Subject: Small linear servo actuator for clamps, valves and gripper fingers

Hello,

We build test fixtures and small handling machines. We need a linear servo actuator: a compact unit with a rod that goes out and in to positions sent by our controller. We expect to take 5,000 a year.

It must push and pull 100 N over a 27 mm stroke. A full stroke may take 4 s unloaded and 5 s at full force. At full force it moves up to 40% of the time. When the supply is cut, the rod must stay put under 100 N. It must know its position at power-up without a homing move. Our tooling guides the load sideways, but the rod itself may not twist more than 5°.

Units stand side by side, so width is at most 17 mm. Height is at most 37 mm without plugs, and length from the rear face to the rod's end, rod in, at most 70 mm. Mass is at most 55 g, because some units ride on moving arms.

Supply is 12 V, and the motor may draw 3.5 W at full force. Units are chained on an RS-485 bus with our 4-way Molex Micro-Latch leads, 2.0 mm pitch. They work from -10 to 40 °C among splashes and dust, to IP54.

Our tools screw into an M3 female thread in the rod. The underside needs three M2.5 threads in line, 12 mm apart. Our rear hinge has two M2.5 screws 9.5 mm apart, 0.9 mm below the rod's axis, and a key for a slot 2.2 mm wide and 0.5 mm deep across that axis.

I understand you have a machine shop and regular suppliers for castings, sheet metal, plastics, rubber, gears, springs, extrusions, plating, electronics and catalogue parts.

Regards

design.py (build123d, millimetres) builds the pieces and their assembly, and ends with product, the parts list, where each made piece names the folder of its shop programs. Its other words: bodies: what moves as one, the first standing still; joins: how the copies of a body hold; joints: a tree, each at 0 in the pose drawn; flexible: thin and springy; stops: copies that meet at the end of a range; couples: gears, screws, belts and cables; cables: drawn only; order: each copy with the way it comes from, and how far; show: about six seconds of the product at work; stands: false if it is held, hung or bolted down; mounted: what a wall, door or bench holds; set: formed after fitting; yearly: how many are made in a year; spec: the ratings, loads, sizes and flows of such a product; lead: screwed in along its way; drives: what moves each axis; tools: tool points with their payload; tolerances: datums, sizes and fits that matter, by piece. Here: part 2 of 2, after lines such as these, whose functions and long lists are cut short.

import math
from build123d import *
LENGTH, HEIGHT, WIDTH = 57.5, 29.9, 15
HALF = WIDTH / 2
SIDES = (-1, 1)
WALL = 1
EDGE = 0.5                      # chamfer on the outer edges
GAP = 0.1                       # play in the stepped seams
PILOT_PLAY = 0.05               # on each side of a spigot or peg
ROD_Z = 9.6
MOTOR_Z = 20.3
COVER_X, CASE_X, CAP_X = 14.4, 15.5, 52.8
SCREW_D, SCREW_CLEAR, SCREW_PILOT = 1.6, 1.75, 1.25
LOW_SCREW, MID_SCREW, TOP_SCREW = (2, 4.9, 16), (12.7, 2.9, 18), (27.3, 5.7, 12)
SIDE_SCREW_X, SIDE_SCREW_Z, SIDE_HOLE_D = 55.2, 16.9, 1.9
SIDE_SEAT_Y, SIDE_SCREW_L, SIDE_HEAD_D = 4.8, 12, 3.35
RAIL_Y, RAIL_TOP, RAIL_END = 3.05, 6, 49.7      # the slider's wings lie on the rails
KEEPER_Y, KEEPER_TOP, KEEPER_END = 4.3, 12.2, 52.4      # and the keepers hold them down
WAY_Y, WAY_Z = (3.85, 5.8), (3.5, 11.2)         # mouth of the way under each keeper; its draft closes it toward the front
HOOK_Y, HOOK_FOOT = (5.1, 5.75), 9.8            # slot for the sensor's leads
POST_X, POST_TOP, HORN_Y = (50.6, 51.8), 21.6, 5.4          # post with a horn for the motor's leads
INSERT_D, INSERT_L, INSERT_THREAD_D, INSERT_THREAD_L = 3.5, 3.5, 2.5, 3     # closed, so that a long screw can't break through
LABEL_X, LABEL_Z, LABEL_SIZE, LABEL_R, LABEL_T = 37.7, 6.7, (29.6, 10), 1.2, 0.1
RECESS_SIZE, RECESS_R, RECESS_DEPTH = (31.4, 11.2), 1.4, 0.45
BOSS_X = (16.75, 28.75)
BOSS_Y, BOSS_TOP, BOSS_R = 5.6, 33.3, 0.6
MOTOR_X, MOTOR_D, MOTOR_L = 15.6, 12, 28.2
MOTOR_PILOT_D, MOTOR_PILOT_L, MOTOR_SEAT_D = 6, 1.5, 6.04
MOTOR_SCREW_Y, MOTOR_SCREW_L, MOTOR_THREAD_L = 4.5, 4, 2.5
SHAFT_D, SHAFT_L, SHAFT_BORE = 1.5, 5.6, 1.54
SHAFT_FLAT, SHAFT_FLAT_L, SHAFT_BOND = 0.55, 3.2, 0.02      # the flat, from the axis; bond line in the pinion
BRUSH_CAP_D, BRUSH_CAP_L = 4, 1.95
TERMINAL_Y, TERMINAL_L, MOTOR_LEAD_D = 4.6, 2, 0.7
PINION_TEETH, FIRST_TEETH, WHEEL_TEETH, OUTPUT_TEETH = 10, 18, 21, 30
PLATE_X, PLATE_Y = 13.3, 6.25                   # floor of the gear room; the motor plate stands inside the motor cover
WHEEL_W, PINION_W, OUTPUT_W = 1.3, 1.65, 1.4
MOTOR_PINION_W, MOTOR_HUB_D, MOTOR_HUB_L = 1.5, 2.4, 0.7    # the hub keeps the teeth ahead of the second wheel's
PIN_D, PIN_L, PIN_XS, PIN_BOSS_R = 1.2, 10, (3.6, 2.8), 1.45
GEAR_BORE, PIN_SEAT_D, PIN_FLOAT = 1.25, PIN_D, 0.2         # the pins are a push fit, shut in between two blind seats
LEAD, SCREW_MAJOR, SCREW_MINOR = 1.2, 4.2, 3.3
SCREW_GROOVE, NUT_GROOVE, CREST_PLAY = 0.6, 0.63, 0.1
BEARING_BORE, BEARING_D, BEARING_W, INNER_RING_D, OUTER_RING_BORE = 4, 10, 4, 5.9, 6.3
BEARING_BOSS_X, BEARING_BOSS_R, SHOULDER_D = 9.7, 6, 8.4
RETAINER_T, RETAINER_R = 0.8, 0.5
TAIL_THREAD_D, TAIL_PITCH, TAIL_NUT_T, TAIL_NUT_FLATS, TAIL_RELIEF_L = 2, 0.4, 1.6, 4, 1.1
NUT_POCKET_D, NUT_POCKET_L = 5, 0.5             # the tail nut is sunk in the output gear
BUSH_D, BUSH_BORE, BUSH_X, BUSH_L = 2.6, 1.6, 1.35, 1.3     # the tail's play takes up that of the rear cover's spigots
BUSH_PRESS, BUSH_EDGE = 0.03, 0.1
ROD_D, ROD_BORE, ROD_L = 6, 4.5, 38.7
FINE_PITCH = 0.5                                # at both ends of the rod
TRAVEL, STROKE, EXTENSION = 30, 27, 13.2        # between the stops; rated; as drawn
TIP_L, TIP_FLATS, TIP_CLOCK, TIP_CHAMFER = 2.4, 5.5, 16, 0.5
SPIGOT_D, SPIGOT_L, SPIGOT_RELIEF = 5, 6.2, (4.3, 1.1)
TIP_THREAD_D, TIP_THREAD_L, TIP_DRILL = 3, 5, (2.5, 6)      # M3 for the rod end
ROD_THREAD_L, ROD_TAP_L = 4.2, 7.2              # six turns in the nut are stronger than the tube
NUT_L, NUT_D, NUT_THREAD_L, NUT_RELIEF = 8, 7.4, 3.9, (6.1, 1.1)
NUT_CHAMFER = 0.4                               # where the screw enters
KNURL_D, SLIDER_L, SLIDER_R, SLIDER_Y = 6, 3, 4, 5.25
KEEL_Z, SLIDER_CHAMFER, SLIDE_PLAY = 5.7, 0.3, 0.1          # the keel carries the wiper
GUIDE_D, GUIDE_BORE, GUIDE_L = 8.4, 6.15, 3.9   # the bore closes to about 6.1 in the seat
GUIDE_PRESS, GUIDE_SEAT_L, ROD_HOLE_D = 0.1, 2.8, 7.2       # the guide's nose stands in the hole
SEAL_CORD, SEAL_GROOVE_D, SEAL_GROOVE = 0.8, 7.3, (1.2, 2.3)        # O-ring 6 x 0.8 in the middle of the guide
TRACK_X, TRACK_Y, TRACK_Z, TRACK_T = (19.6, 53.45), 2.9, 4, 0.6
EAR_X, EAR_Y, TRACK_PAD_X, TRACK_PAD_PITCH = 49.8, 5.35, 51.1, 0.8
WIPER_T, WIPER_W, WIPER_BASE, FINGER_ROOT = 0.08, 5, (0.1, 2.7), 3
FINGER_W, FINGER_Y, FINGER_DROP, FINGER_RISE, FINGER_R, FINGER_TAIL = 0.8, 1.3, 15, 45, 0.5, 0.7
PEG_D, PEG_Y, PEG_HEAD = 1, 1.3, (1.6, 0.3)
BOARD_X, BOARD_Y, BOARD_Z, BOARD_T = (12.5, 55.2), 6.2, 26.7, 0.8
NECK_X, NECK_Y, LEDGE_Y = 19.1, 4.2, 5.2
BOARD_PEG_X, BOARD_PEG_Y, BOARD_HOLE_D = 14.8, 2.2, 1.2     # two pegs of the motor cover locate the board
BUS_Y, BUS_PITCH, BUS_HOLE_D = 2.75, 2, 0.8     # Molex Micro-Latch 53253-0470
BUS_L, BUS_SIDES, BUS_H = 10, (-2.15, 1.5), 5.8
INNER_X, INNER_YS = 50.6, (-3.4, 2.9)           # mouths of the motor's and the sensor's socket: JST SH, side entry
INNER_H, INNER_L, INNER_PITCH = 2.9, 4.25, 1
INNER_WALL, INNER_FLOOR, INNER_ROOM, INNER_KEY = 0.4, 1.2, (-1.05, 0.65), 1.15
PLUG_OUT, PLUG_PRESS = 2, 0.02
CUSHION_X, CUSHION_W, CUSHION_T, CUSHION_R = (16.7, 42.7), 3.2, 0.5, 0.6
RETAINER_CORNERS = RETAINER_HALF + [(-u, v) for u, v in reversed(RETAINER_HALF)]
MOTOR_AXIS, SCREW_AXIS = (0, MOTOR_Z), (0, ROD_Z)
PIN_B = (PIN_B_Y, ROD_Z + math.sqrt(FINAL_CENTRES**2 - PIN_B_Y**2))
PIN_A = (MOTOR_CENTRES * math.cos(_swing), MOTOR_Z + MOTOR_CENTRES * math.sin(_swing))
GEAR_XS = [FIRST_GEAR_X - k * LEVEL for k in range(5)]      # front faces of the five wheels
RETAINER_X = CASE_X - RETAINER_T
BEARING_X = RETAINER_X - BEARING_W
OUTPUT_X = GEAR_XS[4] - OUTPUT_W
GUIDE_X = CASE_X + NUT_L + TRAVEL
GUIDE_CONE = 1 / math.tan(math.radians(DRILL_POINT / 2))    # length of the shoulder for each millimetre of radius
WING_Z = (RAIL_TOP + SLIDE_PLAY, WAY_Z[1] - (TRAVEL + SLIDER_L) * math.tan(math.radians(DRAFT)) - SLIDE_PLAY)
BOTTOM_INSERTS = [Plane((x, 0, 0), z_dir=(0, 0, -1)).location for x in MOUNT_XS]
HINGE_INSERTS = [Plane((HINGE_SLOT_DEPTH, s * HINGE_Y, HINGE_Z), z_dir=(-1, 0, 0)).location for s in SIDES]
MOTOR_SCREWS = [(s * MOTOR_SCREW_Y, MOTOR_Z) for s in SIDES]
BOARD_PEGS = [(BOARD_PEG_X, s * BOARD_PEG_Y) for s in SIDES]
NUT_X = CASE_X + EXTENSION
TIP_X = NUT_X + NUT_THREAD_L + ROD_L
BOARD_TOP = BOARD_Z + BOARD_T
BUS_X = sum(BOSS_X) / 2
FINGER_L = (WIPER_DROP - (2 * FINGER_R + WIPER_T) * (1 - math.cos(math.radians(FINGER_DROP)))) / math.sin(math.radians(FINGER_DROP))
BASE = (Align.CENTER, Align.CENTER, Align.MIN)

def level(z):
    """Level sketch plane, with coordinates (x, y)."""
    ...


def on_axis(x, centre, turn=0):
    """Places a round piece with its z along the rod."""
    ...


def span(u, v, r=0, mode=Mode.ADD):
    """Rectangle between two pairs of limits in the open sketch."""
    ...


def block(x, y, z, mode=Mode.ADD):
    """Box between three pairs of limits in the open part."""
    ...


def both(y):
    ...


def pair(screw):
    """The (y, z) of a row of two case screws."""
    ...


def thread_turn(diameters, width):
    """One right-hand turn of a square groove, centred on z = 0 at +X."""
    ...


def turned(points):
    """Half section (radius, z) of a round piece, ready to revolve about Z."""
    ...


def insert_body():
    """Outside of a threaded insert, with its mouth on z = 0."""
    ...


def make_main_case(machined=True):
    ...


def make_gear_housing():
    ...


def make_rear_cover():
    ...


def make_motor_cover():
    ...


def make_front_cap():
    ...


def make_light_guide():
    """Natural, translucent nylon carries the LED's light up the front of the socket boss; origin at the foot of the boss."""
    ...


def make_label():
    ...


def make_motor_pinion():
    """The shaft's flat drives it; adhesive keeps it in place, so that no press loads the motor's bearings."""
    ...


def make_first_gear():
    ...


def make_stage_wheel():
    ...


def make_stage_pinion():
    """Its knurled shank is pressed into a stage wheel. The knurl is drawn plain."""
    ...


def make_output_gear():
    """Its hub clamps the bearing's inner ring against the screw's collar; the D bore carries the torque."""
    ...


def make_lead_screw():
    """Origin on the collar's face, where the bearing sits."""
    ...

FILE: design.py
def make_drive_nut():
    """Knurled for the slider, tapped M6 x 0.5 for the rod. The knurl is drawn plain."""
    core, knurl, body, socket = (SCREW_MINOR + CREST_PLAY) / 2, KNURL_D / 2, NUT_D / 2, ROD_D / 2
    relief, relief_end = NUT_RELIEF[0] / 2, NUT_THREAD_L + NUT_RELIEF[1]
    with BuildPart() as nut:
        revolve(turned([(core, NUT_CHAMFER), (core + NUT_CHAMFER, 0), (knurl - 0.3, 0), (knurl, 0.3), (knurl, SLIDER_L), (body, SLIDER_L), (body, NUT_L), (socket, NUT_L), (socket, relief_end),
                        (relief, relief_end), (relief, NUT_THREAD_L), (core, NUT_THREAD_L)]), Axis.Z)
        with Locations(*[(0, 0, k * LEAD) for k in range(-1, 4)]):
            add(thread_turn((SCREW_MINOR - 0.4, SCREW_MAJOR + CREST_PLAY), NUT_GROOVE), mode=Mode.SUBTRACT)
    return nut.part


def make_slider(staked=True):
    """Its wings run between the case's rails and keepers; it carries the wiper on two pegs; origin on the rod's axis."""
    wings, under = [z - ROD_Z for z in WING_Z], KEEL_Z - ROD_Z
    with BuildPart() as slider:
        with BuildSketch():
            Circle(SLIDER_R)
            span(both(KEEPER_Y - SLIDE_PLAY), (0, KEEPER_TOP - ROD_Z))
            span(both(SLIDER_Y), wings)
            span(both(SLIDER_Y), (-2 * SLIDER_R, wings[0]), mode=Mode.SUBTRACT)
        extrude(amount=SLIDER_L)
        chamfer(slider.edges().filter_by(Plane.XY), SLIDER_CHAMFER)
        block(both(WIPER_W / 2 + GAP), (under, 0), (0, SLIDER_L))
        Hole((KNURL_D - 0.08) / 2)
        with Locations(*[Plane((s * PEG_Y, under, SLIDER_L / 2), z_dir=(0, -1, 0)) for s in SIDES]):
            Cylinder(PEG_D / 2, WIPER_T + (PEG_HEAD[1] if staked else PEG_HEAD[1] * (PEG_HEAD[0] / PEG_D) ** 2), align=BASE)
            if staked:
                with Locations((0, 0, WIPER_T)):
                    Cylinder(PEG_HEAD[0] / 2, PEG_HEAD[1], align=BASE)
    return slider.part


def make_wiper():
    """Two joined fingers bridge the resistive track and the collector, and their tails ride up on its edge; origin under the slider's rear face."""
    with BuildPart() as wiper:
        with BuildSketch(Plane.XZ):
            with BuildLine():
                mid_r = FINGER_R + WIPER_T / 2
                base = Line((WIPER_BASE[0], -WIPER_T / 2), (FINGER_ROOT, -WIPER_T / 2))
                root = JernArc(base @ 1, base % 1, mid_r, -FINGER_DROP)
                arm = PolarLine(root @ 1, FINGER_L, direction=root % 1)
                heel = JernArc(arm @ 1, arm % 1, mid_r, FINGER_DROP + FINGER_RISE)
                PolarLine(heel @ 1, FINGER_TAIL, direction=heel % 1)
            trace(line_width=WIPER_T)
        extrude(amount=WIPER_W, both=True)
        with BuildSketch():
            span(WIPER_BASE, both(WIPER_W / 2), 0.3)
            for s in SIDES:
                span((WIPER_BASE[1], NUT_L), (s * (FINGER_Y - FINGER_W / 2), s * (FINGER_Y + FINGER_W / 2)))
            with Locations(*[(SLIDER_L / 2, s * PEG_Y) for s in SIDES]):
                Circle(PEG_D / 2 + PILOT_PLAY, mode=Mode.SUBTRACT)
        extrude(amount=2, both=True, mode=Mode.INTERSECT)
    return wiper.part


def make_rod():
    outer, inner, tapped = ROD_D / 2, ROD_BORE / 2, SPIGOT_D / 2
    with BuildPart() as rod:
        revolve(turned([(inner, 0), (outer - 0.3, 0), (outer, 0.3), (outer, ROD_L - 0.15), (outer - 0.15, ROD_L), (tapped, ROD_L),
                        (tapped, ROD_L - ROD_TAP_L), (inner, ROD_L - ROD_TAP_L)]), Axis.Z)
    return rod.part


def make_rod_tip():
    """Spanner flats, an M5 x 0.5 spigot for the rod and a blind M3 for the load; origin on its shoulder."""
    head, spigot, neck, drill = ROD_D / 2, SPIGOT_D / 2, SPIGOT_RELIEF[0] / 2, TIP_DRILL[0] / 2
    floor = TIP_L - TIP_DRILL[1]
    with BuildPart() as tip:
        revolve(turned([(0, -SPIGOT_L), (spigot - 0.4, -SPIGOT_L), (spigot, 0.4 - SPIGOT_L), (spigot, -SPIGOT_RELIEF[1]), (neck, -SPIGOT_RELIEF[1]), (neck, 0), (head, 0),
                        (head, TIP_L - TIP_CHAMFER), (head - TIP_CHAMFER, TIP_L), (TIP_THREAD_D / 2 + 0.1, TIP_L), (TIP_THREAD_D / 2, TIP_L - 0.1), (TIP_THREAD_D / 2, TIP_L - TIP_THREAD_L),
                        (drill, TIP_L - TIP_THREAD_L), (drill, floor), (0, floor - 0.3 * TIP_DRILL[0])]), Axis.Z)
        with BuildSketch():
            Circle(ROD_D)
            RegularPolygon(TIP_FLATS / 2, 6, major_radius=False, mode=Mode.SUBTRACT)
        extrude(amount=TIP_L, mode=Mode.SUBTRACT)
    return tip.part


def make_rod_guide():
    """A land on each side of the seal; its rear face stops the nut."""
    body, nose, inner, groove = (GUIDE_D + GUIDE_PRESS) / 2, ROD_HOLE_D / 2 - PILOT_PLAY, GUIDE_BORE / 2, SEAL_GROOVE_D / 2
    shoulder = lambda r: (r, GUIDE_SEAT_L + (GUIDE_D / 2 - r) * GUIDE_CONE)
    with BuildPart() as guide:
        revolve(turned([(inner, 0), (body, 0), shoulder(body), shoulder(nose), (nose, GUIDE_L), (inner, GUIDE_L),
                        (inner, SEAL_GROOVE[1]), (groove, SEAL_GROOVE[1]), (groove, SEAL_GROOVE[0]), (inner, SEAL_GROOVE[0])]), Axis.Z)
    return guide.part


def make_tail_bush():
    """Steadies the screw behind the output gear. The knurl that holds it is drawn plain."""
    with BuildPart() as bush:
        Cylinder((BUSH_D + BUSH_PRESS) / 2, BUSH_L, align=BASE)
        Hole(BUSH_BORE / 2)
        chamfer(bush.edges().filter_by(GeomType.CIRCLE), BUSH_EDGE)
    return bush.part


def retainer_outline(play=0):
    with BuildSketch() as outline:
        Polygon(*RETAINER_CORNERS, align=None)
        fillet(outline.vertices(), RETAINER_R)
        if play:
            offset(amount=play)
    return outline.sketch


def make_bearing_retainer():
    """Holds the bearing's outer ring against a pull, and stops the slider."""
    with BuildPart() as plate:
        extrude(retainer_outline(), RETAINER_T)
        Hole(SHOULDER_D / 2)
    return plate.part


# ---------------------------------------------------------------- electrics

def bus_pins():
    return [(BUS_X + (k - 1.5) * BUS_PITCH, s * BUS_Y) for s in SIDES for k in range(4)]


def make_control_board():
    with BuildPart() as board:
        with BuildSketch() as outline:
            span((NECK_X, BOARD_X[1]), both(BOARD_Y))
            span(BOARD_X, both(NECK_Y))
            fillet(outline.vertices(), 0.5)
            with Locations(*bus_pins()):
                Circle(BUS_HOLE_D / 2, mode=Mode.SUBTRACT)
            with Locations(*BOARD_PEGS):
                Circle(BOARD_HOLE_D / 2, mode=Mode.SUBTRACT)
        extrude(amount=BOARD_T)
    return board.part


def make_board_cushion():
    """Insulates the board from the motor, leads the motor's heat to its planes and thermistor, and bears the push of a plug."""
    with BuildPart() as cushion:
        with BuildSketch():
            RectangleRounded(CUSHION_X[1] - CUSHION_X[0], CUSHION_W, CUSHION_R)
        extrude(amount=CUSHION_T)
    return cushion.part


def make_sensor_track():
    with BuildPart() as track:
        block(TRACK_X, both(TRACK_Y), (0, TRACK_T))
        block((EAR_X, TRACK_X[1]), (0, EAR_Y), (0, TRACK_T))
    return track.part


def make_motor_can():
    """Origin on the mounting face; the shaft points to -z."""
    with BuildPart() as can:
        revolve(turned([(SHAFT_BORE / 2, -MOTOR_PILOT_L), (MOTOR_PILOT_D / 2, -MOTOR_PILOT_L), (MOTOR_PILOT_D / 2, 0), (MOTOR_D / 2, 0),
                        (MOTOR_D / 2, MOTOR_L), (BRUSH_CAP_D / 2, MOTOR_L), (BRUSH_CAP_D / 2, MOTOR_L + BRUSH_CAP_L), (0, MOTOR_L + BRUSH_CAP_L), (0, MOTOR_L),
                        (SHAFT_BORE / 2, MOTOR_L)]), Axis.Z)
        with Locations(*[(s * MOTOR_SCREW_Y, 0, 0) for s in SIDES]):
            Cylinder(SCREW_D / 2, MOTOR_THREAD_L, align=BASE, mode=Mode.SUBTRACT)
        for s in SIDES:
            block((s * TERMINAL_Y - 0.1, s * TERMINAL_Y + 0.1), both(1), (MOTOR_L, MOTOR_L + TERMINAL_L))
    return can.part


def make_motor_rotor():
    with BuildPart() as rotor:
        with Locations((0, 0, -SHAFT_L)):
            Cylinder(SHAFT_D / 2, SHAFT_L + MOTOR_L - GAP, align=BASE)
        chamfer(rotor.edges().sort_by(Axis.Z)[0], 0.15)
        block((SHAFT_FLAT, SHAFT_D), both(SHAFT_D), (-SHAFT_L, SHAFT_FLAT_L - SHAFT_L), Mode.SUBTRACT)
    return rotor.part


def make_bus_socket():
    """Origin on the board, in the middle of the pin row; the pins are clipped to clear the motor."""
    with BuildPart() as socket:
        block(both(BUS_L / 2), BUS_SIDES, (0, BUS_H))
        block(both(BUS_L / 2 - 0.5), (BUS_SIDES[0] + 0.5, BUS_SIDES[1] - 0.45), (1.5, BUS_H), Mode.SUBTRACT)
        block(both(2), (BUS_SIDES[0], 0), (3, BUS_H), Mode.SUBTRACT)  # keyway
        with Locations((0, 0, -BOARD_T - 0.5)), GridLocations(BUS_PITCH, 0, 4, 1):
            Box(0.5, 0.5, BOARD_T + 5.5, align=BASE)
    return socket.part


def inner_socket(ways):
    """Its mouth opens toward +z."""
    half = (ways + 2) * INNER_PITCH / 2
    with BuildPart() as socket:
        block(both(half), both(INNER_H / 2), (0, INNER_L))
        block(both(half - INNER_WALL), INNER_ROOM, (INNER_FLOOR, INNER_L), Mode.SUBTRACT)
        block(both(INNER_KEY / 2), (0, INNER_KEY), (INNER_FLOOR, INNER_L), Mode.SUBTRACT)  # keyway
    return socket.part


def inner_plug(ways):
    half = (ways + 2) * INNER_PITCH / 2
    with BuildPart() as plug:
        block(both(half - INNER_WALL + PLUG_PRESS), INNER_ROOM, (INNER_FLOOR, INNER_L))
        block(both(INNER_KEY / 2), (0, INNER_KEY), (INNER_FLOOR, INNER_L))  # key
        block(both(half), both(INNER_H / 2 - INNER_WALL / 2), (INNER_L, INNER_L + PLUG_OUT))
    return plug.part


# ---------------------------------------------------------------- standard parts

def pan_screw(length, head_d, head_h, point):
    """Cross-recessed pan head; point is the (diameter, length) of its tip."""
    r = SCREW_D / 2
    with BuildPart() as screw:
        revolve(turned([(0, -length), (point[0] / 2, -length), (r, point[1] - length), (r, 0), (head_d / 2, 0), (head_d / 2, head_h), (0, head_h)]), Axis.Z)
        fillet(screw.edges().filter_by(GeomType.CIRCLE).sort_by(Axis.Z)[-1], 0.7 * head_h)
        with BuildSketch(level(head_h)):
            Rectangle(1.7, 0.4)
            Rectangle(0.4, 1.7)
        extrude(amount=-0.7, mode=Mode.SUBTRACT)
    return screw.part


def machine_screw(length):
    return pan_screw(length, 3.2, 1.3, (1.2, 0.2))


def tapping_screw(row):
    return pan_screw(row[2], 3.04, 1.33, (0.3, 1.28))


def ring(outside, inside, length):
    with BuildPart() as part:
        Cylinder(outside / 2, length, align=BASE)
        Hole(inside / 2)
    return part.part


def make_gear_pin():
    with BuildPart() as pin:
        Cylinder(PIN_D / 2, PIN_L, align=BASE)
        chamfer(pin.edges().filter_by(GeomType.CIRCLE), 0.12)
    return pin.part


def make_tail_nut():
    with BuildPart() as nut:
        with BuildSketch():
            RegularPolygon(TAIL_NUT_FLATS / 2, 6, major_radius=False)
        extrude(amount=TAIL_NUT_T)
        Hole(TAIL_THREAD_D / 2)
    return nut.part


def make_insert():
    """Its two knurled bands are drawn plain."""
    with BuildPart() as insert:
        add(insert_body())
        Hole(INSERT_THREAD_D / 2, INSERT_THREAD_L)
    return insert.part


def make_rod_seal():
    with BuildPart() as seal:
        Torus((ROD_D + SEAL_CORD) / 2, SEAL_CORD / 2)
    return seal.part


# ---------------------------------------------------------------- assembly

def meshed(turn, centre, count, other_centre, other_count):
    """Angle at which the other gear's teeth fall into this one's."""
    line = math.degrees(math.atan2(other_centre[1] - centre[1], other_centre[0] - centre[0]))
    return line + 180 + 180 / other_count - (turn - line) * count / other_count


SCREW_TURN = (NUT_X - RETAINER_X - LEAD / 2) / LEAD * -360 % 360     # the screw's crest lies in the nut's groove
TURN_4 = meshed(SCREW_TURN, SCREW_AXIS, OUTPUT_TEETH, PIN_B, PINION_TEETH)
TURN_3 = meshed(TURN_4, PIN_B, WHEEL_TEETH, PIN_A, PINION_TEETH)
TURN_2 = meshed(TURN_3, PIN_A, WHEEL_TEETH, PIN_B, PINION_TEETH)
TURN_1 = meshed(TURN_2, PIN_B, WHEEL_TEETH, PIN_A, PINION_TEETH)
MOTOR_TURN = meshed(TURN_1, PIN_A, FIRST_TEETH, MOTOR_AXIS, PINION_TEETH)

if __name__ == "__main__":
    gears = [on_axis(x - WHEEL_W, pin, turn) for x, pin, turn in zip(GEAR_XS, (PIN_A, PIN_B, PIN_A, PIN_B), (TURN_1, TURN_2, TURN_3, TURN_4))]
    heads = lambda row: [Plane((row[1], *c), z_dir=(-1, 0, 0)).location for c in pair(row)]
    motor_port, sensor_port = (on_axis(INNER_X - INNER_L, (y, BOARD_Z - INNER_H / 2), 180) for y in INNER_YS)
    stage_wheel, stage_pinion, gear_pin, insert, bus_socket = make_stage_wheel(), make_stage_pinion(), make_gear_pin(), make_insert(), make_bus_socket()
    low_screw, mid_screw, top_screw, motor_screw = tapping_screw(LOW_SCREW), tapping_screw(MID_SCREW), tapping_screw(TOP_SCREW), machine_screw(MOTOR_SCREW_L)
    assembly = Compound(children=[
        Location() * make_main_case(),  # Main case-1
        Location() * make_gear_housing(),  # Gear housing-1
        Location() * make_rear_cover(),  # Rear cover-1
        Location() * make_motor_cover(),  # Motor cover-1
        Location() * make_front_cap(),  # Front cap-1
        Pos(BOSS_X[1], 0, HEIGHT) * make_light_guide(),  # Light guide-1
        Pos(LABEL_X, RECESS_DEPTH - HALF, LABEL_Z) * Rot(90, 0, 0) * make_label(),  # Label-1
        on_axis(MOTOR_X, MOTOR_AXIS) * make_motor_can(),  # Motor can-1
        on_axis(MOTOR_X, MOTOR_AXIS, MOTOR_TURN) * make_motor_rotor(),  # Motor rotor-1
        on_axis(MOTOR_X - SHAFT_L, MOTOR_AXIS, MOTOR_TURN) * make_motor_pinion(),  # Motor pinion-1
        *[Plane((PLATE_X, *c), z_dir=(-1, 0, 0)).location * motor_screw for c in MOTOR_SCREWS],  # Motor screw
        *[on_axis(x, pin) * gear_pin for x, pin in zip(PIN_XS, (PIN_A, PIN_B))],  # Gear pin
        gears[0] * make_first_gear(),  # First gear-1
        *[place * stage_wheel for place in gears[1:]],  # Stage wheel
        *[place * stage_pinion for place in gears[1:]],  # Stage pinion
        on_axis(OUTPUT_X, SCREW_AXIS, SCREW_TURN) * make_output_gear(),  # Output gear-1
        on_axis(RETAINER_X, SCREW_AXIS, SCREW_TURN) * make_lead_screw(),  # Lead screw-1
        on_axis(OUTPUT_X + NUT_POCKET_L - TAIL_NUT_T, SCREW_AXIS) * make_tail_nut(),  # Tail nut-1
        on_axis(BEARING_X, SCREW_AXIS) * ring(INNER_RING_D, BEARING_BORE, BEARING_W),  # Bearing inner ring-1
        on_axis(BEARING_X, SCREW_AXIS) * ring(BEARING_D, OUTER_RING_BORE, BEARING_W),  # Bearing outer ring-1
        on_axis(RETAINER_X, SCREW_AXIS) * make_bearing_retainer(),  # Bearing retainer-1
        on_axis(BUSH_X, SCREW_AXIS) * make_tail_bush(),  # Tail bush-1
        on_axis(NUT_X, SCREW_AXIS) * make_drive_nut(),  # Drive nut-1
        on_axis(NUT_X, SCREW_AXIS) * make_slider(),  # Slider-1
        Pos(NUT_X, 0, KEEL_Z) * make_wiper(),  # Wiper-1
        on_axis(NUT_X + NUT_THREAD_L, SCREW_AXIS) * make_rod(),  # Rod-1
        on_axis(TIP_X, SCREW_AXIS, -TIP_CLOCK) * make_rod_tip(),  # Rod tip-1
        on_axis(GUIDE_X, SCREW_AXIS) * make_rod_guide(),  # Rod guide-1
        on_axis(GUIDE_X + sum(SEAL_GROOVE) / 2, SCREW_AXIS) * make_rod_seal(),  # Rod seal-1
        Pos(0, 0, TRACK_Z) * make_sensor_track(),  # Sensor track-1
        Pos(0, 0, BOARD_Z) * make_control_board(),  # Control board-1
        Pos(sum(CUSHION_X) / 2, 0, BOARD_Z - CUSHION_T) * make_board_cushion(),  # Board cushion-1
        *[Pos(BUS_X, s * BUS_Y, BOARD_TOP) * Rot(0, 0, 90 - 90 * s) * bus_socket for s in SIDES],  # Bus socket
        motor_port * inner_socket(2),  # Motor socket-1
        motor_port * inner_plug(2),  # Motor plug-1
        sensor_port * inner_socket(3),  # Sensor socket-1
        sensor_port * inner_plug(3),  # Sensor plug-1
        *[place * insert for place in BOTTOM_INSERTS + HINGE_INSERTS],  # Mounting insert
        *[place * low_screw for place in heads(LOW_SCREW)],  # Low screw
        *[place * mid_screw for place in heads(MID_SCREW)],  # Middle screw
        *[place * top_screw for place in heads(TOP_SCREW)],  # Top screw
        Pos(SIDE_SCREW_X, SIDE_SEAT_Y, SIDE_SCREW_Z) * Rot(-90, 0, 0) * machine_screw(SIDE_SCREW_L),  # Side screw-1
    ])


def thread(male, d, pitch, start, end):
    return {"male": male, "d": d, "pitch": pitch, "from": start, "to": end}


def hinge(name, x, centre):
    return {"name": name, "type": "hinge", "on": "case", "moves": name, "at": [x, *centre], "axis": [1, 0, 0]}


def put(copies, way, travel):
    return {"put": [copies] if isinstance(copies, str) else copies, "from": way, "travel": travel}


def gear_seat(x, centre, d, band):
    return {"at": [x, centre[0], centre[1] + d / 2], "d": d, "size": band, "position": SEAT_POSITION}


def compound_gear(name, pinion, wheel):
    return {"group": name, "steps": [{"put": [pinion]}, put(wheel, FRONT, 3)]}


def motor_lead(side, colour):
    """From a terminal round the post's horn, then up and back into the plug."""
    x, y, z = MOTOR_X + MOTOR_L + TERMINAL_L, INNER_YS[0] + side * INNER_PITCH / 2, MOTOR_Z + side * MOTOR_LEAD_D / 2
    behind = -HORN_Y - MOTOR_LEAD_D / 2
    crossing = [["case", [(x + POST_X[0]) / 2, 0, z], [0, -1, 0]]] if side > 0 else []
    return {"d": MOTOR_LEAD_D, "finish": colour, "through": [
        ["case", [x, side * TERMINAL_Y, z], FRONT], *crossing, ["case", [POST_X[0], behind, z], FRONT], ["case", [POST_X[1], behind, z], FRONT],
        ["case", [PLUG_X + (PLUG_Z - z) / 2, (y + behind) / 2, (PLUG_Z + z) / 2], UP], ["case", [PLUG_X, y, PLUG_Z], REAR]]}


def sensor_lead(k, colour):
    """From the track's ear up behind the keeper, then forward over the lug and back into the plug."""
    x, y, slot, r = TRACK_PAD_X + k * TRACK_PAD_PITCH, INNER_YS[1] + k * INNER_PITCH, sum(HOOK_Y) / 2, 2
    rise = [(HOOK_Y[0], TRACK_Z + TRACK_T), (HOOK_Y[0], ROD_Z), (slot, WAY_Z[1]), (slot, KEEPER_TOP), (y, PLUG_Z - 3 * r)]
    return {"d": 0.5, "finish": colour, "through": [
        *[["case", [x, *point], UP] for point in rise], ["case", [CAP_X + WALL, y, PLUG_Z - 2 * r], FRONT], ["case", [CAP_X + WALL + r, y, PLUG_Z - r], UP],
        ["case", [CAP_X + WALL, y, PLUG_Z], REAR], ["case", [PLUG_X, y, PLUG_Z], REAR]]}


FRONT, REAR, UP, DOWN = [1, 0, 0], [-1, 0, 0], [0, 0, 1], [0, 0, -1]
PLUG_X, PLUG_Z = INNER_X + PLUG_OUT, BOARD_Z - INNER_H / 2
MOTOR = "coreless DC motor 12 x 28 mm, two M1.6 face holes, shaft with flat, 12 V 3.5 W, 8 ohm, 0.15 mH, 5.8 mNm/A, 19300 rpm and 0.04 A without load"
BEARING = "ball bearing MR104ZZ 4 x 10 x 4"
HARD_GEAR = {"material": "case-hardening steel 16MnCr5", "finish": "steel"}
CASE_PLASTIC = {"material": "PA6-GF30", "finish": "#262927 plastic"}
STAGE = -WHEEL_TEETH / PINION_TEETH
SPARE = (TRAVEL - STROKE) / 2
SEAT_POSITION, MOULDED_BAND, DRILLED_BAND = 0.09, [-0.03, 0.04], [0, 0.04]

product = {
    "name": "Linear servo actuator, 100 N, 27 mm stroke",
    "yearly": 5000,
    "pieces": {
        "Main case": {"folder": "main_case", **CASE_PLASTIC},
        "Gear housing": {"folder": "gear_housing", **CASE_PLASTIC},
        "Rear cover": {"folder": "rear_cover", **CASE_PLASTIC},
        "Motor cover": {"folder": "motor_cover", **CASE_PLASTIC},
        "Front cap": {"folder": "front_cap", **CASE_PLASTIC},
        "Light guide": {"folder": "light_guide", "material": "PA6", "finish": "#e4e2da plastic"},
        "Label": {"folder": "label", "material": "PET", "finish": "white plastic"},
        "Motor pinion": {"folder": "motor_pinion", "material": "PA6", "finish": "#e8e2cc plastic"},
        "First gear": {"folder": "first_gear", "material": "acetal (POM)", "finish": "white plastic"},
        # Flanks at 100 N and at a stall: 870 and 1010 MPa on the hardened last stage, 690 and 800 MPa on the tempered wheel before it
        "Stage wheel": {"folder": "stage_wheel", "material": "alloy steel 42CrMo4", "finish": "steel"},
        "Stage pinion": {"folder": "stage_pinion", **HARD_GEAR},
        "Output gear": {"folder": "output_gear", **HARD_GEAR},
        "Lead screw": {"folder": "lead_screw", "material": "stainless steel 420", "finish": "stainless steel"},
        "Bearing retainer": {"folder": "bearing_retainer", "material": "stainless spring steel 301", "finish": "stainless steel"},
        "Tail bush": {"folder": "tail_bush", "material": "phosphor bronze", "finish": "bronze"},
        "Drive nut": {"folder": "drive_nut", "material": "brass C360", "finish": "brass",
                      "threads": [thread(False, ROD_D, FINE_PITCH, [0, 0, NUT_L], [0, 0, NUT_THREAD_L + NUT_RELIEF[1]])]},
        "Slider": {"folder": "slider", "material": "acetal (POM)", "finish": "white plastic", "set": True},
        "Wiper": {"folder": "wiper", "material": "phosphor bronze", "finish": "gold", "flexible": True},
        "Rod": {"folder": "rod", "material": "stainless steel 304", "finish": "polished stainless steel",
                "threads": [thread(True, ROD_D, FINE_PITCH, [0, 0, 0], [0, 0, ROD_THREAD_L]), thread(False, SPIGOT_D, FINE_PITCH, [0, 0, ROD_L], [0, 0, ROD_L - ROD_TAP_L])]},
        "Rod tip": {"folder": "rod_tip", "material": "stainless steel 303", "finish": "stainless steel",
                    "threads": [thread(True, SPIGOT_D, FINE_PITCH, [0, 0, -SPIGOT_L], [0, 0, -SPIGOT_RELIEF[1]]), thread(False, TIP_THREAD_D, 0.5, [0, 0, TIP_L], [0, 0, TIP_L - TIP_THREAD_L])]},
        "Rod guide": {"folder": "rod_guide", "material": "acetal (POM)", "finish": "black plastic"},
        "Control board": {"folder": "control_board", "material": "FR4", "finish": "green plastic"},
        "Board cushion": {"folder": "board_cushion", "material": "silicone", "finish": "grey rubber"},
        "Motor can": {"bought": MOTOR, "material": "steel", "finish": "nickel", "grams": 15.5,
                      "threads": [thread(False, SCREW_D, 0.35, [s * MOTOR_SCREW_Y, 0, 0], [s * MOTOR_SCREW_Y, 0, MOTOR_THREAD_L]) for s in SIDES]},
        "Motor rotor": {"bought": MOTOR, "material": "steel", "finish": "steel", "grams": 0.5},
        "Motor screw": {"bought": f"ISO7045 M{SCREW_D}x{MOTOR_SCREW_L}"},
        "Gear pin": {"bought": f"hardened and ground pin {PIN_D} x {PIN_L}", "material": "bearing steel 100Cr6", "finish": "steel", "grams": 0.09},
        "Tail nut": {"bought": f"ISO4032 M{TAIL_THREAD_D}"},
        "Bearing inner ring": {"bought": BEARING, "material": "bearing steel 100Cr6", "finish": "steel", "grams": 0.45},
        "Bearing outer ring": {"bought": BEARING, "material": "bearing steel 100Cr6", "finish": "steel", "grams": 0.9},
        "Rod seal": {"bought": f"ORING {ROD_D}x{SEAL_CORD}", "material": "rubber NBR"},
        # The track is printed to this outline by a maker of potentiometers
        "Sensor track": {"bought": "linear potentiometer element 10 kOhm, conductive plastic on FR4, 30 mm travel", "material": "FR4", "finish": "#3a3a30 plastic", "grams": 0.3},
        "Bus socket": {"bought": "Molex Micro-Latch 53253-0470 socket, 4 ways, 2 A", "material": "PA6", "finish": "#ece8dc plastic", "grams": 0.25},
        "Motor socket": {"bought": "JST SH SM02B-SRSS-TB socket, 2 ways, 1 A", "material": "PA6", "finish": "#ece8dc plastic", "grams": 0.08},
        "Motor plug": {"bought": "JST SH SHR-02V-S-B plug, 2 ways, 1 A", "material": "PA6", "finish": "white plastic", "grams": 0.05},
        "Sensor socket": {"bought": "JST SH SM03B-SRSS-TB socket, 3 ways", "material": "PA6", "finish": "#ece8dc plastic", "grams": 0.1},
        "Sensor plug": {"bought": "JST SH SHR-03V-S-B plug, 3 ways", "material": "PA6", "finish": "white plastic", "grams": 0.06},
        "Mounting insert": {"bought": f"knurled blind insert M{INSERT_THREAD_D} for moulding in, {INSERT_D} x {INSERT_L}", "material": "brass", "finish": "brass", "grams": 0.15,
                            "threads": [thread(False, INSERT_THREAD_D, 0.45, [0, 0, 0], [0, 0, -INSERT_THREAD_L])]},
        "Low screw": {"bought": f"TAPPING {SCREW_D}x{LOW_SCREW[2]}", "finish": "nickel"},
        "Middle screw": {"bought": f"TAPPING {SCREW_D}x{MID_SCREW[2]}", "finish": "nickel"},
        "Top screw": {"bought": f"TAPPING {SCREW_D}x{TOP_SCREW[2]}", "finish": "nickel"},
        "Side screw": {"bought": f"ISO7045 M{SCREW_D}x{SIDE_SCREW_L}", "finish": "nickel"},
    },
    "bodies": {
        "case": ["Main case-1"],
        "rod": ["Rod-1", "Rod tip-1", "Drive nut-1", "Slider-1", "Wiper-1"],
        "screw": ["Lead screw-1", "Output gear-1", "Tail nut-1", "Bearing inner ring-1"],
        "gear 4": ["Stage pinion-3", "Stage wheel-3"],
        "gear 3": ["Stage pinion-2", "Stage wheel-2"],
        "gear 2": ["Stage pinion-1", "Stage wheel-1"],
        "gear 1": ["First gear-1"],
        "rotor": ["Motor rotor-1", "Motor pinion-1"],
    },

    "joins": [
        ["Stage wheel-1", "Stage pinion-1", "press"], ["Stage wheel-2", "Stage pinion-2", "press"], ["Stage wheel-3", "Stage pinion-3", "press"],
        ["Rod guide-1", "Main case-1", "press"], ["Tail bush-1", "Rear cover-1", "press"], ["Slider-1", "Drive nut-1", "press"], ["Slider-1", "Wiper-1", "stake"],
        *[["Main case-1", f"Mounting insert-{k}", "overmould"] for k in (1, 2, 3)], *[["Rear cover-1", f"Mounting insert-{k}", "overmould"] for k in (4, 5)],
        # Bonded seats
        ["Motor pinion-1", "Motor rotor-1", "glue"], ["Bearing outer ring-1", "Gear housing-1", "glue"], ["Light guide-1", "Motor cover-1", "glue"],
        # Silicone, run into the socket window, seals its skirt to the board and covers the feet of the sockets
        ["Control board-1", "Motor cover-1", "glue"],
        # Thread locker, where the drive's reversals would undo a thread
        ["Tail nut-1", "Lead screw-1", "glue"], ["Rod-1", "Drive nut-1", "glue"], ["Rod tip-1", "Rod-1", "glue"],
        ["Sensor track-1", "Main case-1", "glue"], ["Label-1", "Main case-1", "glue"], ["Board cushion-1", "Control board-1", "glue"],
        *[[socket, "Control board-1", "solder"] for socket in ("Bus socket-1", "Bus socket-2", "Motor socket-1", "Sensor socket-1")],
        ["Motor plug-1", "Motor socket-1", "press"], ["Sensor plug-1", "Sensor socket-1", "press"],     # held by their contacts and friction locks
    ],
    "joints": [
        {"name": "rod", "type": "slide", "on": "case", "moves": "rod", "at": [GUIDE_X, *SCREW_AXIS], "axis": [1, 0, 0], "range": [-EXTENSION, TRAVEL - EXTENSION]},
        hinge("screw", BEARING_X + BEARING_W / 2, SCREW_AXIS),
        hinge("gear 4", GEAR_XS[3] - WHEEL_W, PIN_B), hinge("gear 3", GEAR_XS[2] - WHEEL_W, PIN_A),
        hinge("gear 2", GEAR_XS[1] - WHEEL_W, PIN_B), hinge("gear 1", GEAR_XS[0] - WHEEL_W, PIN_A),
        hinge("rotor", MOTOR_X, MOTOR_AXIS),
    ],
    "stops": [{"joint": "rod", "at": -EXTENSION, "between": ["Slider-1", "Bearing retainer-1"]},
              {"joint": "rod", "at": TRAVEL - EXTENSION, "between": ["Drive nut-1", "Rod guide-1"]}],
    "couples": [
        {"follows": "screw", "drive": "rod", "ratio": -360 / LEAD, "between": ["Lead screw-1", "Drive nut-1"]},
        {"follows": "gear 4", "drive": "screw", "ratio": -OUTPUT_TEETH / PINION_TEETH, "between": ["Stage pinion-3", "Output gear-1"]},
        {"follows": "gear 3", "drive": "gear 4", "ratio": STAGE, "between": ["Stage pinion-2", "Stage wheel-3"]},
        {"follows": "gear 2", "drive": "gear 3", "ratio": STAGE, "between": ["Stage pinion-1", "Stage wheel-2"]},
        {"follows": "gear 1", "drive": "gear 2", "ratio": STAGE, "between": ["First gear-1", "Stage wheel-1"]},
        {"follows": "rotor", "drive": "gear 1", "ratio": -FIRST_TEETH / PINION_TEETH, "between": ["Motor pinion-1", "First gear-1"]},
    ],
    # 5.8 mNm/A above the idle 0.04 A, x 50 x 65% through the gears, 40% through the screw: 100 N at 0.29 A, 135 N at the controller's limit of 0.38 A.
    # The speed is that without load.
    "drives": [{"joint": "rod", "by": ["Motor can-1", "Motor rotor-1"], "rated": 100, "peak": 135, "speed": 7.7}],
    "tools": [{"on": "Rod tip-1", "at": [TIP_X + TIP_L, *SCREW_AXIS], "payload_kg": 10}],
    # 12 V rail: from the host through either bus socket (J1, J2, 2 A a pin); 0.29 A for the motor at rated load.
    # The controller switches the bridge at 50 kHz, reads shunt amplifier U5 in the middle of each pulse, and holds the mean current to 0.38 A at every speed.
    # The bridge's own trip, at 0.79 A, lies above the coreless winding's ripple and only backs that limit up.
    # Bus: the RS-485 pair of both sockets passes the TVS array D3 (SM712) on its way to the transceiver U3.
    # 3.3 V rail: regulator U4, 80 mA, which bears 45 V from a lead plugged in live, for the controller U1, transceiver U3, shunt amplifier U5, thermistor, LED and sensor track.
    # Motor: H-bridge U2 (3.6 A peak), socket J3, red and black AWG 28 leads. Sensor track: J4, three AWG 32 leads, wiper to U1's ADC.
    # Heat: the winding takes 0.7 W at rated load, for which the duty is 50%, and 1.3 W blocked, a rise of about 55 K.
    # The controller releases the motor after 3 s at the limit, or when thermistor R9 over the motor reads 80 C.
    # No brake and no stop button: a stop cuts the supply at the host, and the screw and the gears' drag hold the load.
    "cables": [motor_lead(1, "red plastic"), motor_lead(-1, "black plastic"),
               sensor_lead(1, "red plastic"), sensor_lead(0, "yellow plastic"), sensor_lead(-1, "black plastic")],
    # Gears, pins, screw, rails and seal are greased as they go in; the leads are soldered to motor and track beforehand.
    "order": [
        {"put": ["Gear housing-1"]},
        put(["Bearing inner ring-1", "Bearing outer ring-1"], FRONT, 10),
        put("Lead screw-1", FRONT, 45),
        put("Bearing retainer-1", FRONT, 40),
        {"group": "slider", "steps": [{"put": ["Wiper-1"]}, put("Slider-1", UP, 3)]},
        {"group": "rod", "steps": [{"put": ["Drive nut-1"]}, put("@slider", REAR, 10), put("Rod-1", FRONT, 8), put("Rod tip-1", FRONT, 8)]},
        {**put("@rod", FRONT, 25), "lead": LEAD, "at": [NUT_X, *SCREW_AXIS]},
        {"group": "motor", "steps": [{"put": ["Motor can-1", "Motor rotor-1"]}, put("Motor pinion-1", REAR, 5)]},
        put("@motor", FRONT, 12),
        put(["Motor screw-1", "Motor screw-2"], REAR, 10),
        put(["Gear pin-1", "Gear pin-2"], REAR, 6),
        put("First gear-1", REAR, 12),
        compound_gear("second gear", "Stage pinion-1", "Stage wheel-1"), put("@second gear", REAR, 12),
        compound_gear("third gear", "Stage pinion-2", "Stage wheel-2"), put("@third gear", REAR, 12),
        compound_gear("fourth gear", "Stage pinion-3", "Stage wheel-3"), put("@fourth gear", REAR, 12),
        put("Output gear-1", REAR, 14),
        put("Tail nut-1", REAR, 6),
        {"group": "guide", "steps": [{"put": ["Rod guide-1"]}, put("Rod seal-1", REAR, 4)]},
        {"group": "main case", "steps": [
            {"put": ["Main case-1"]},
            put([f"Mounting insert-{k}" for k in (1, 2, 3)], DOWN, 6),
            put("@guide", REAR, 45),
            {"put": ["Sensor track-1"], "path": [[0, 0, RAIL_TOP - TRACK_Z + EDGE], [-45, 0, 0]]}]},
        put("@main case", FRONT, 60),
        {"group": "board", "steps": [
            {"put": ["Control board-1"]},
            put(["Bus socket-1", "Bus socket-2"], UP, 6), put(["Motor socket-1", "Sensor socket-1", "Board cushion-1"], DOWN, 6)]},
        {"group": "motor cover", "steps": [{"put": ["Motor cover-1"]}, put("Light guide-1", UP, 6), put("@board", DOWN, 22)]},
        put("@motor cover", UP, 22),
        put(["Motor plug-1", "Sensor plug-1"], FRONT, 8),
        put("Front cap-1", FRONT, 20),
        put("Side screw-1", [0, 1, 0], 16),
        {"group": "rear cover", "steps": [{"put": ["Rear cover-1"]}, put(["Mounting insert-4", "Mounting insert-5"], REAR, 6), put("Tail bush-1", FRONT, 14)]},
        put("@rear cover", REAR, 14),
        put([f"{row} screw-{k}" for row in ("Low", "Middle", "Top") for k in (1, 2)], REAR, 22),
        put("Label-1", [0, -1, 0], 5),
    ],
    "show": [{"move": {"rod": SPARE - EXTENSION}, "seconds": 1.6}, {"move": {"rod": SPARE + STROKE - EXTENSION}, "seconds": 3.5, "steady": True},
             {"move": {"rod": 0}, "seconds": 2}],
    # Close seats and bores keep the fine teeth in mesh, and the rod guide tight against its seal's drag
    "tolerances": {
        "Gear housing": {"features": [*[gear_seat(x + PIN_L - 1, pin, PIN_SEAT_D, MOULDED_BAND) for x, pin in zip(PIN_XS, (PIN_A, PIN_B))],
                                      gear_seat(COVER_X, MOTOR_AXIS, MOTOR_SEAT_D, [-0.04, 0.04])]},
        "Rear cover": {"features": [gear_seat(x + 0.8, pin, PIN_SEAT_D, MOULDED_BAND) for x, pin in zip(PIN_XS, (PIN_A, PIN_B))]},
        "Motor pinion": {"features": [{"at": [0, 0, MOTOR_HUB_L], "d": SHAFT_D + 2 * SHAFT_BOND, "size": MOULDED_BAND}]},
        "First gear": {"features": [{"at": [0, 0, 0], "d": GEAR_BORE, "size": MOULDED_BAND}]},
        "Stage pinion": {"features": [{"at": [0, 0, 0], "d": GEAR_BORE, "size": DRILLED_BAND}]},
        "Main case": {"features": [{"at": [GUIDE_X + GUIDE_SEAT_L / 2, *SCREW_AXIS], "d": GUIDE_D, "size": DRILLED_BAND}]},
    },
    "stands": False,
    "mounted": ["Main case-1"],
    "spec": {"size": [None, WIDTH, BOSS_TOP], "grams": 48, "volts": 12, "watts": 3.5, "ip": 54,
             "mates": [["Rod tip-1", "M3"], ["Mounting insert-1", "M2.5"], ["Mounting insert-4", "M2.5"]],
             "loads": [{"on": "Rod tip-1", "newtons": 100, "way": REAR}, {"on": "Rod tip-1", "newtons": 100, "way": FRONT}]},
}
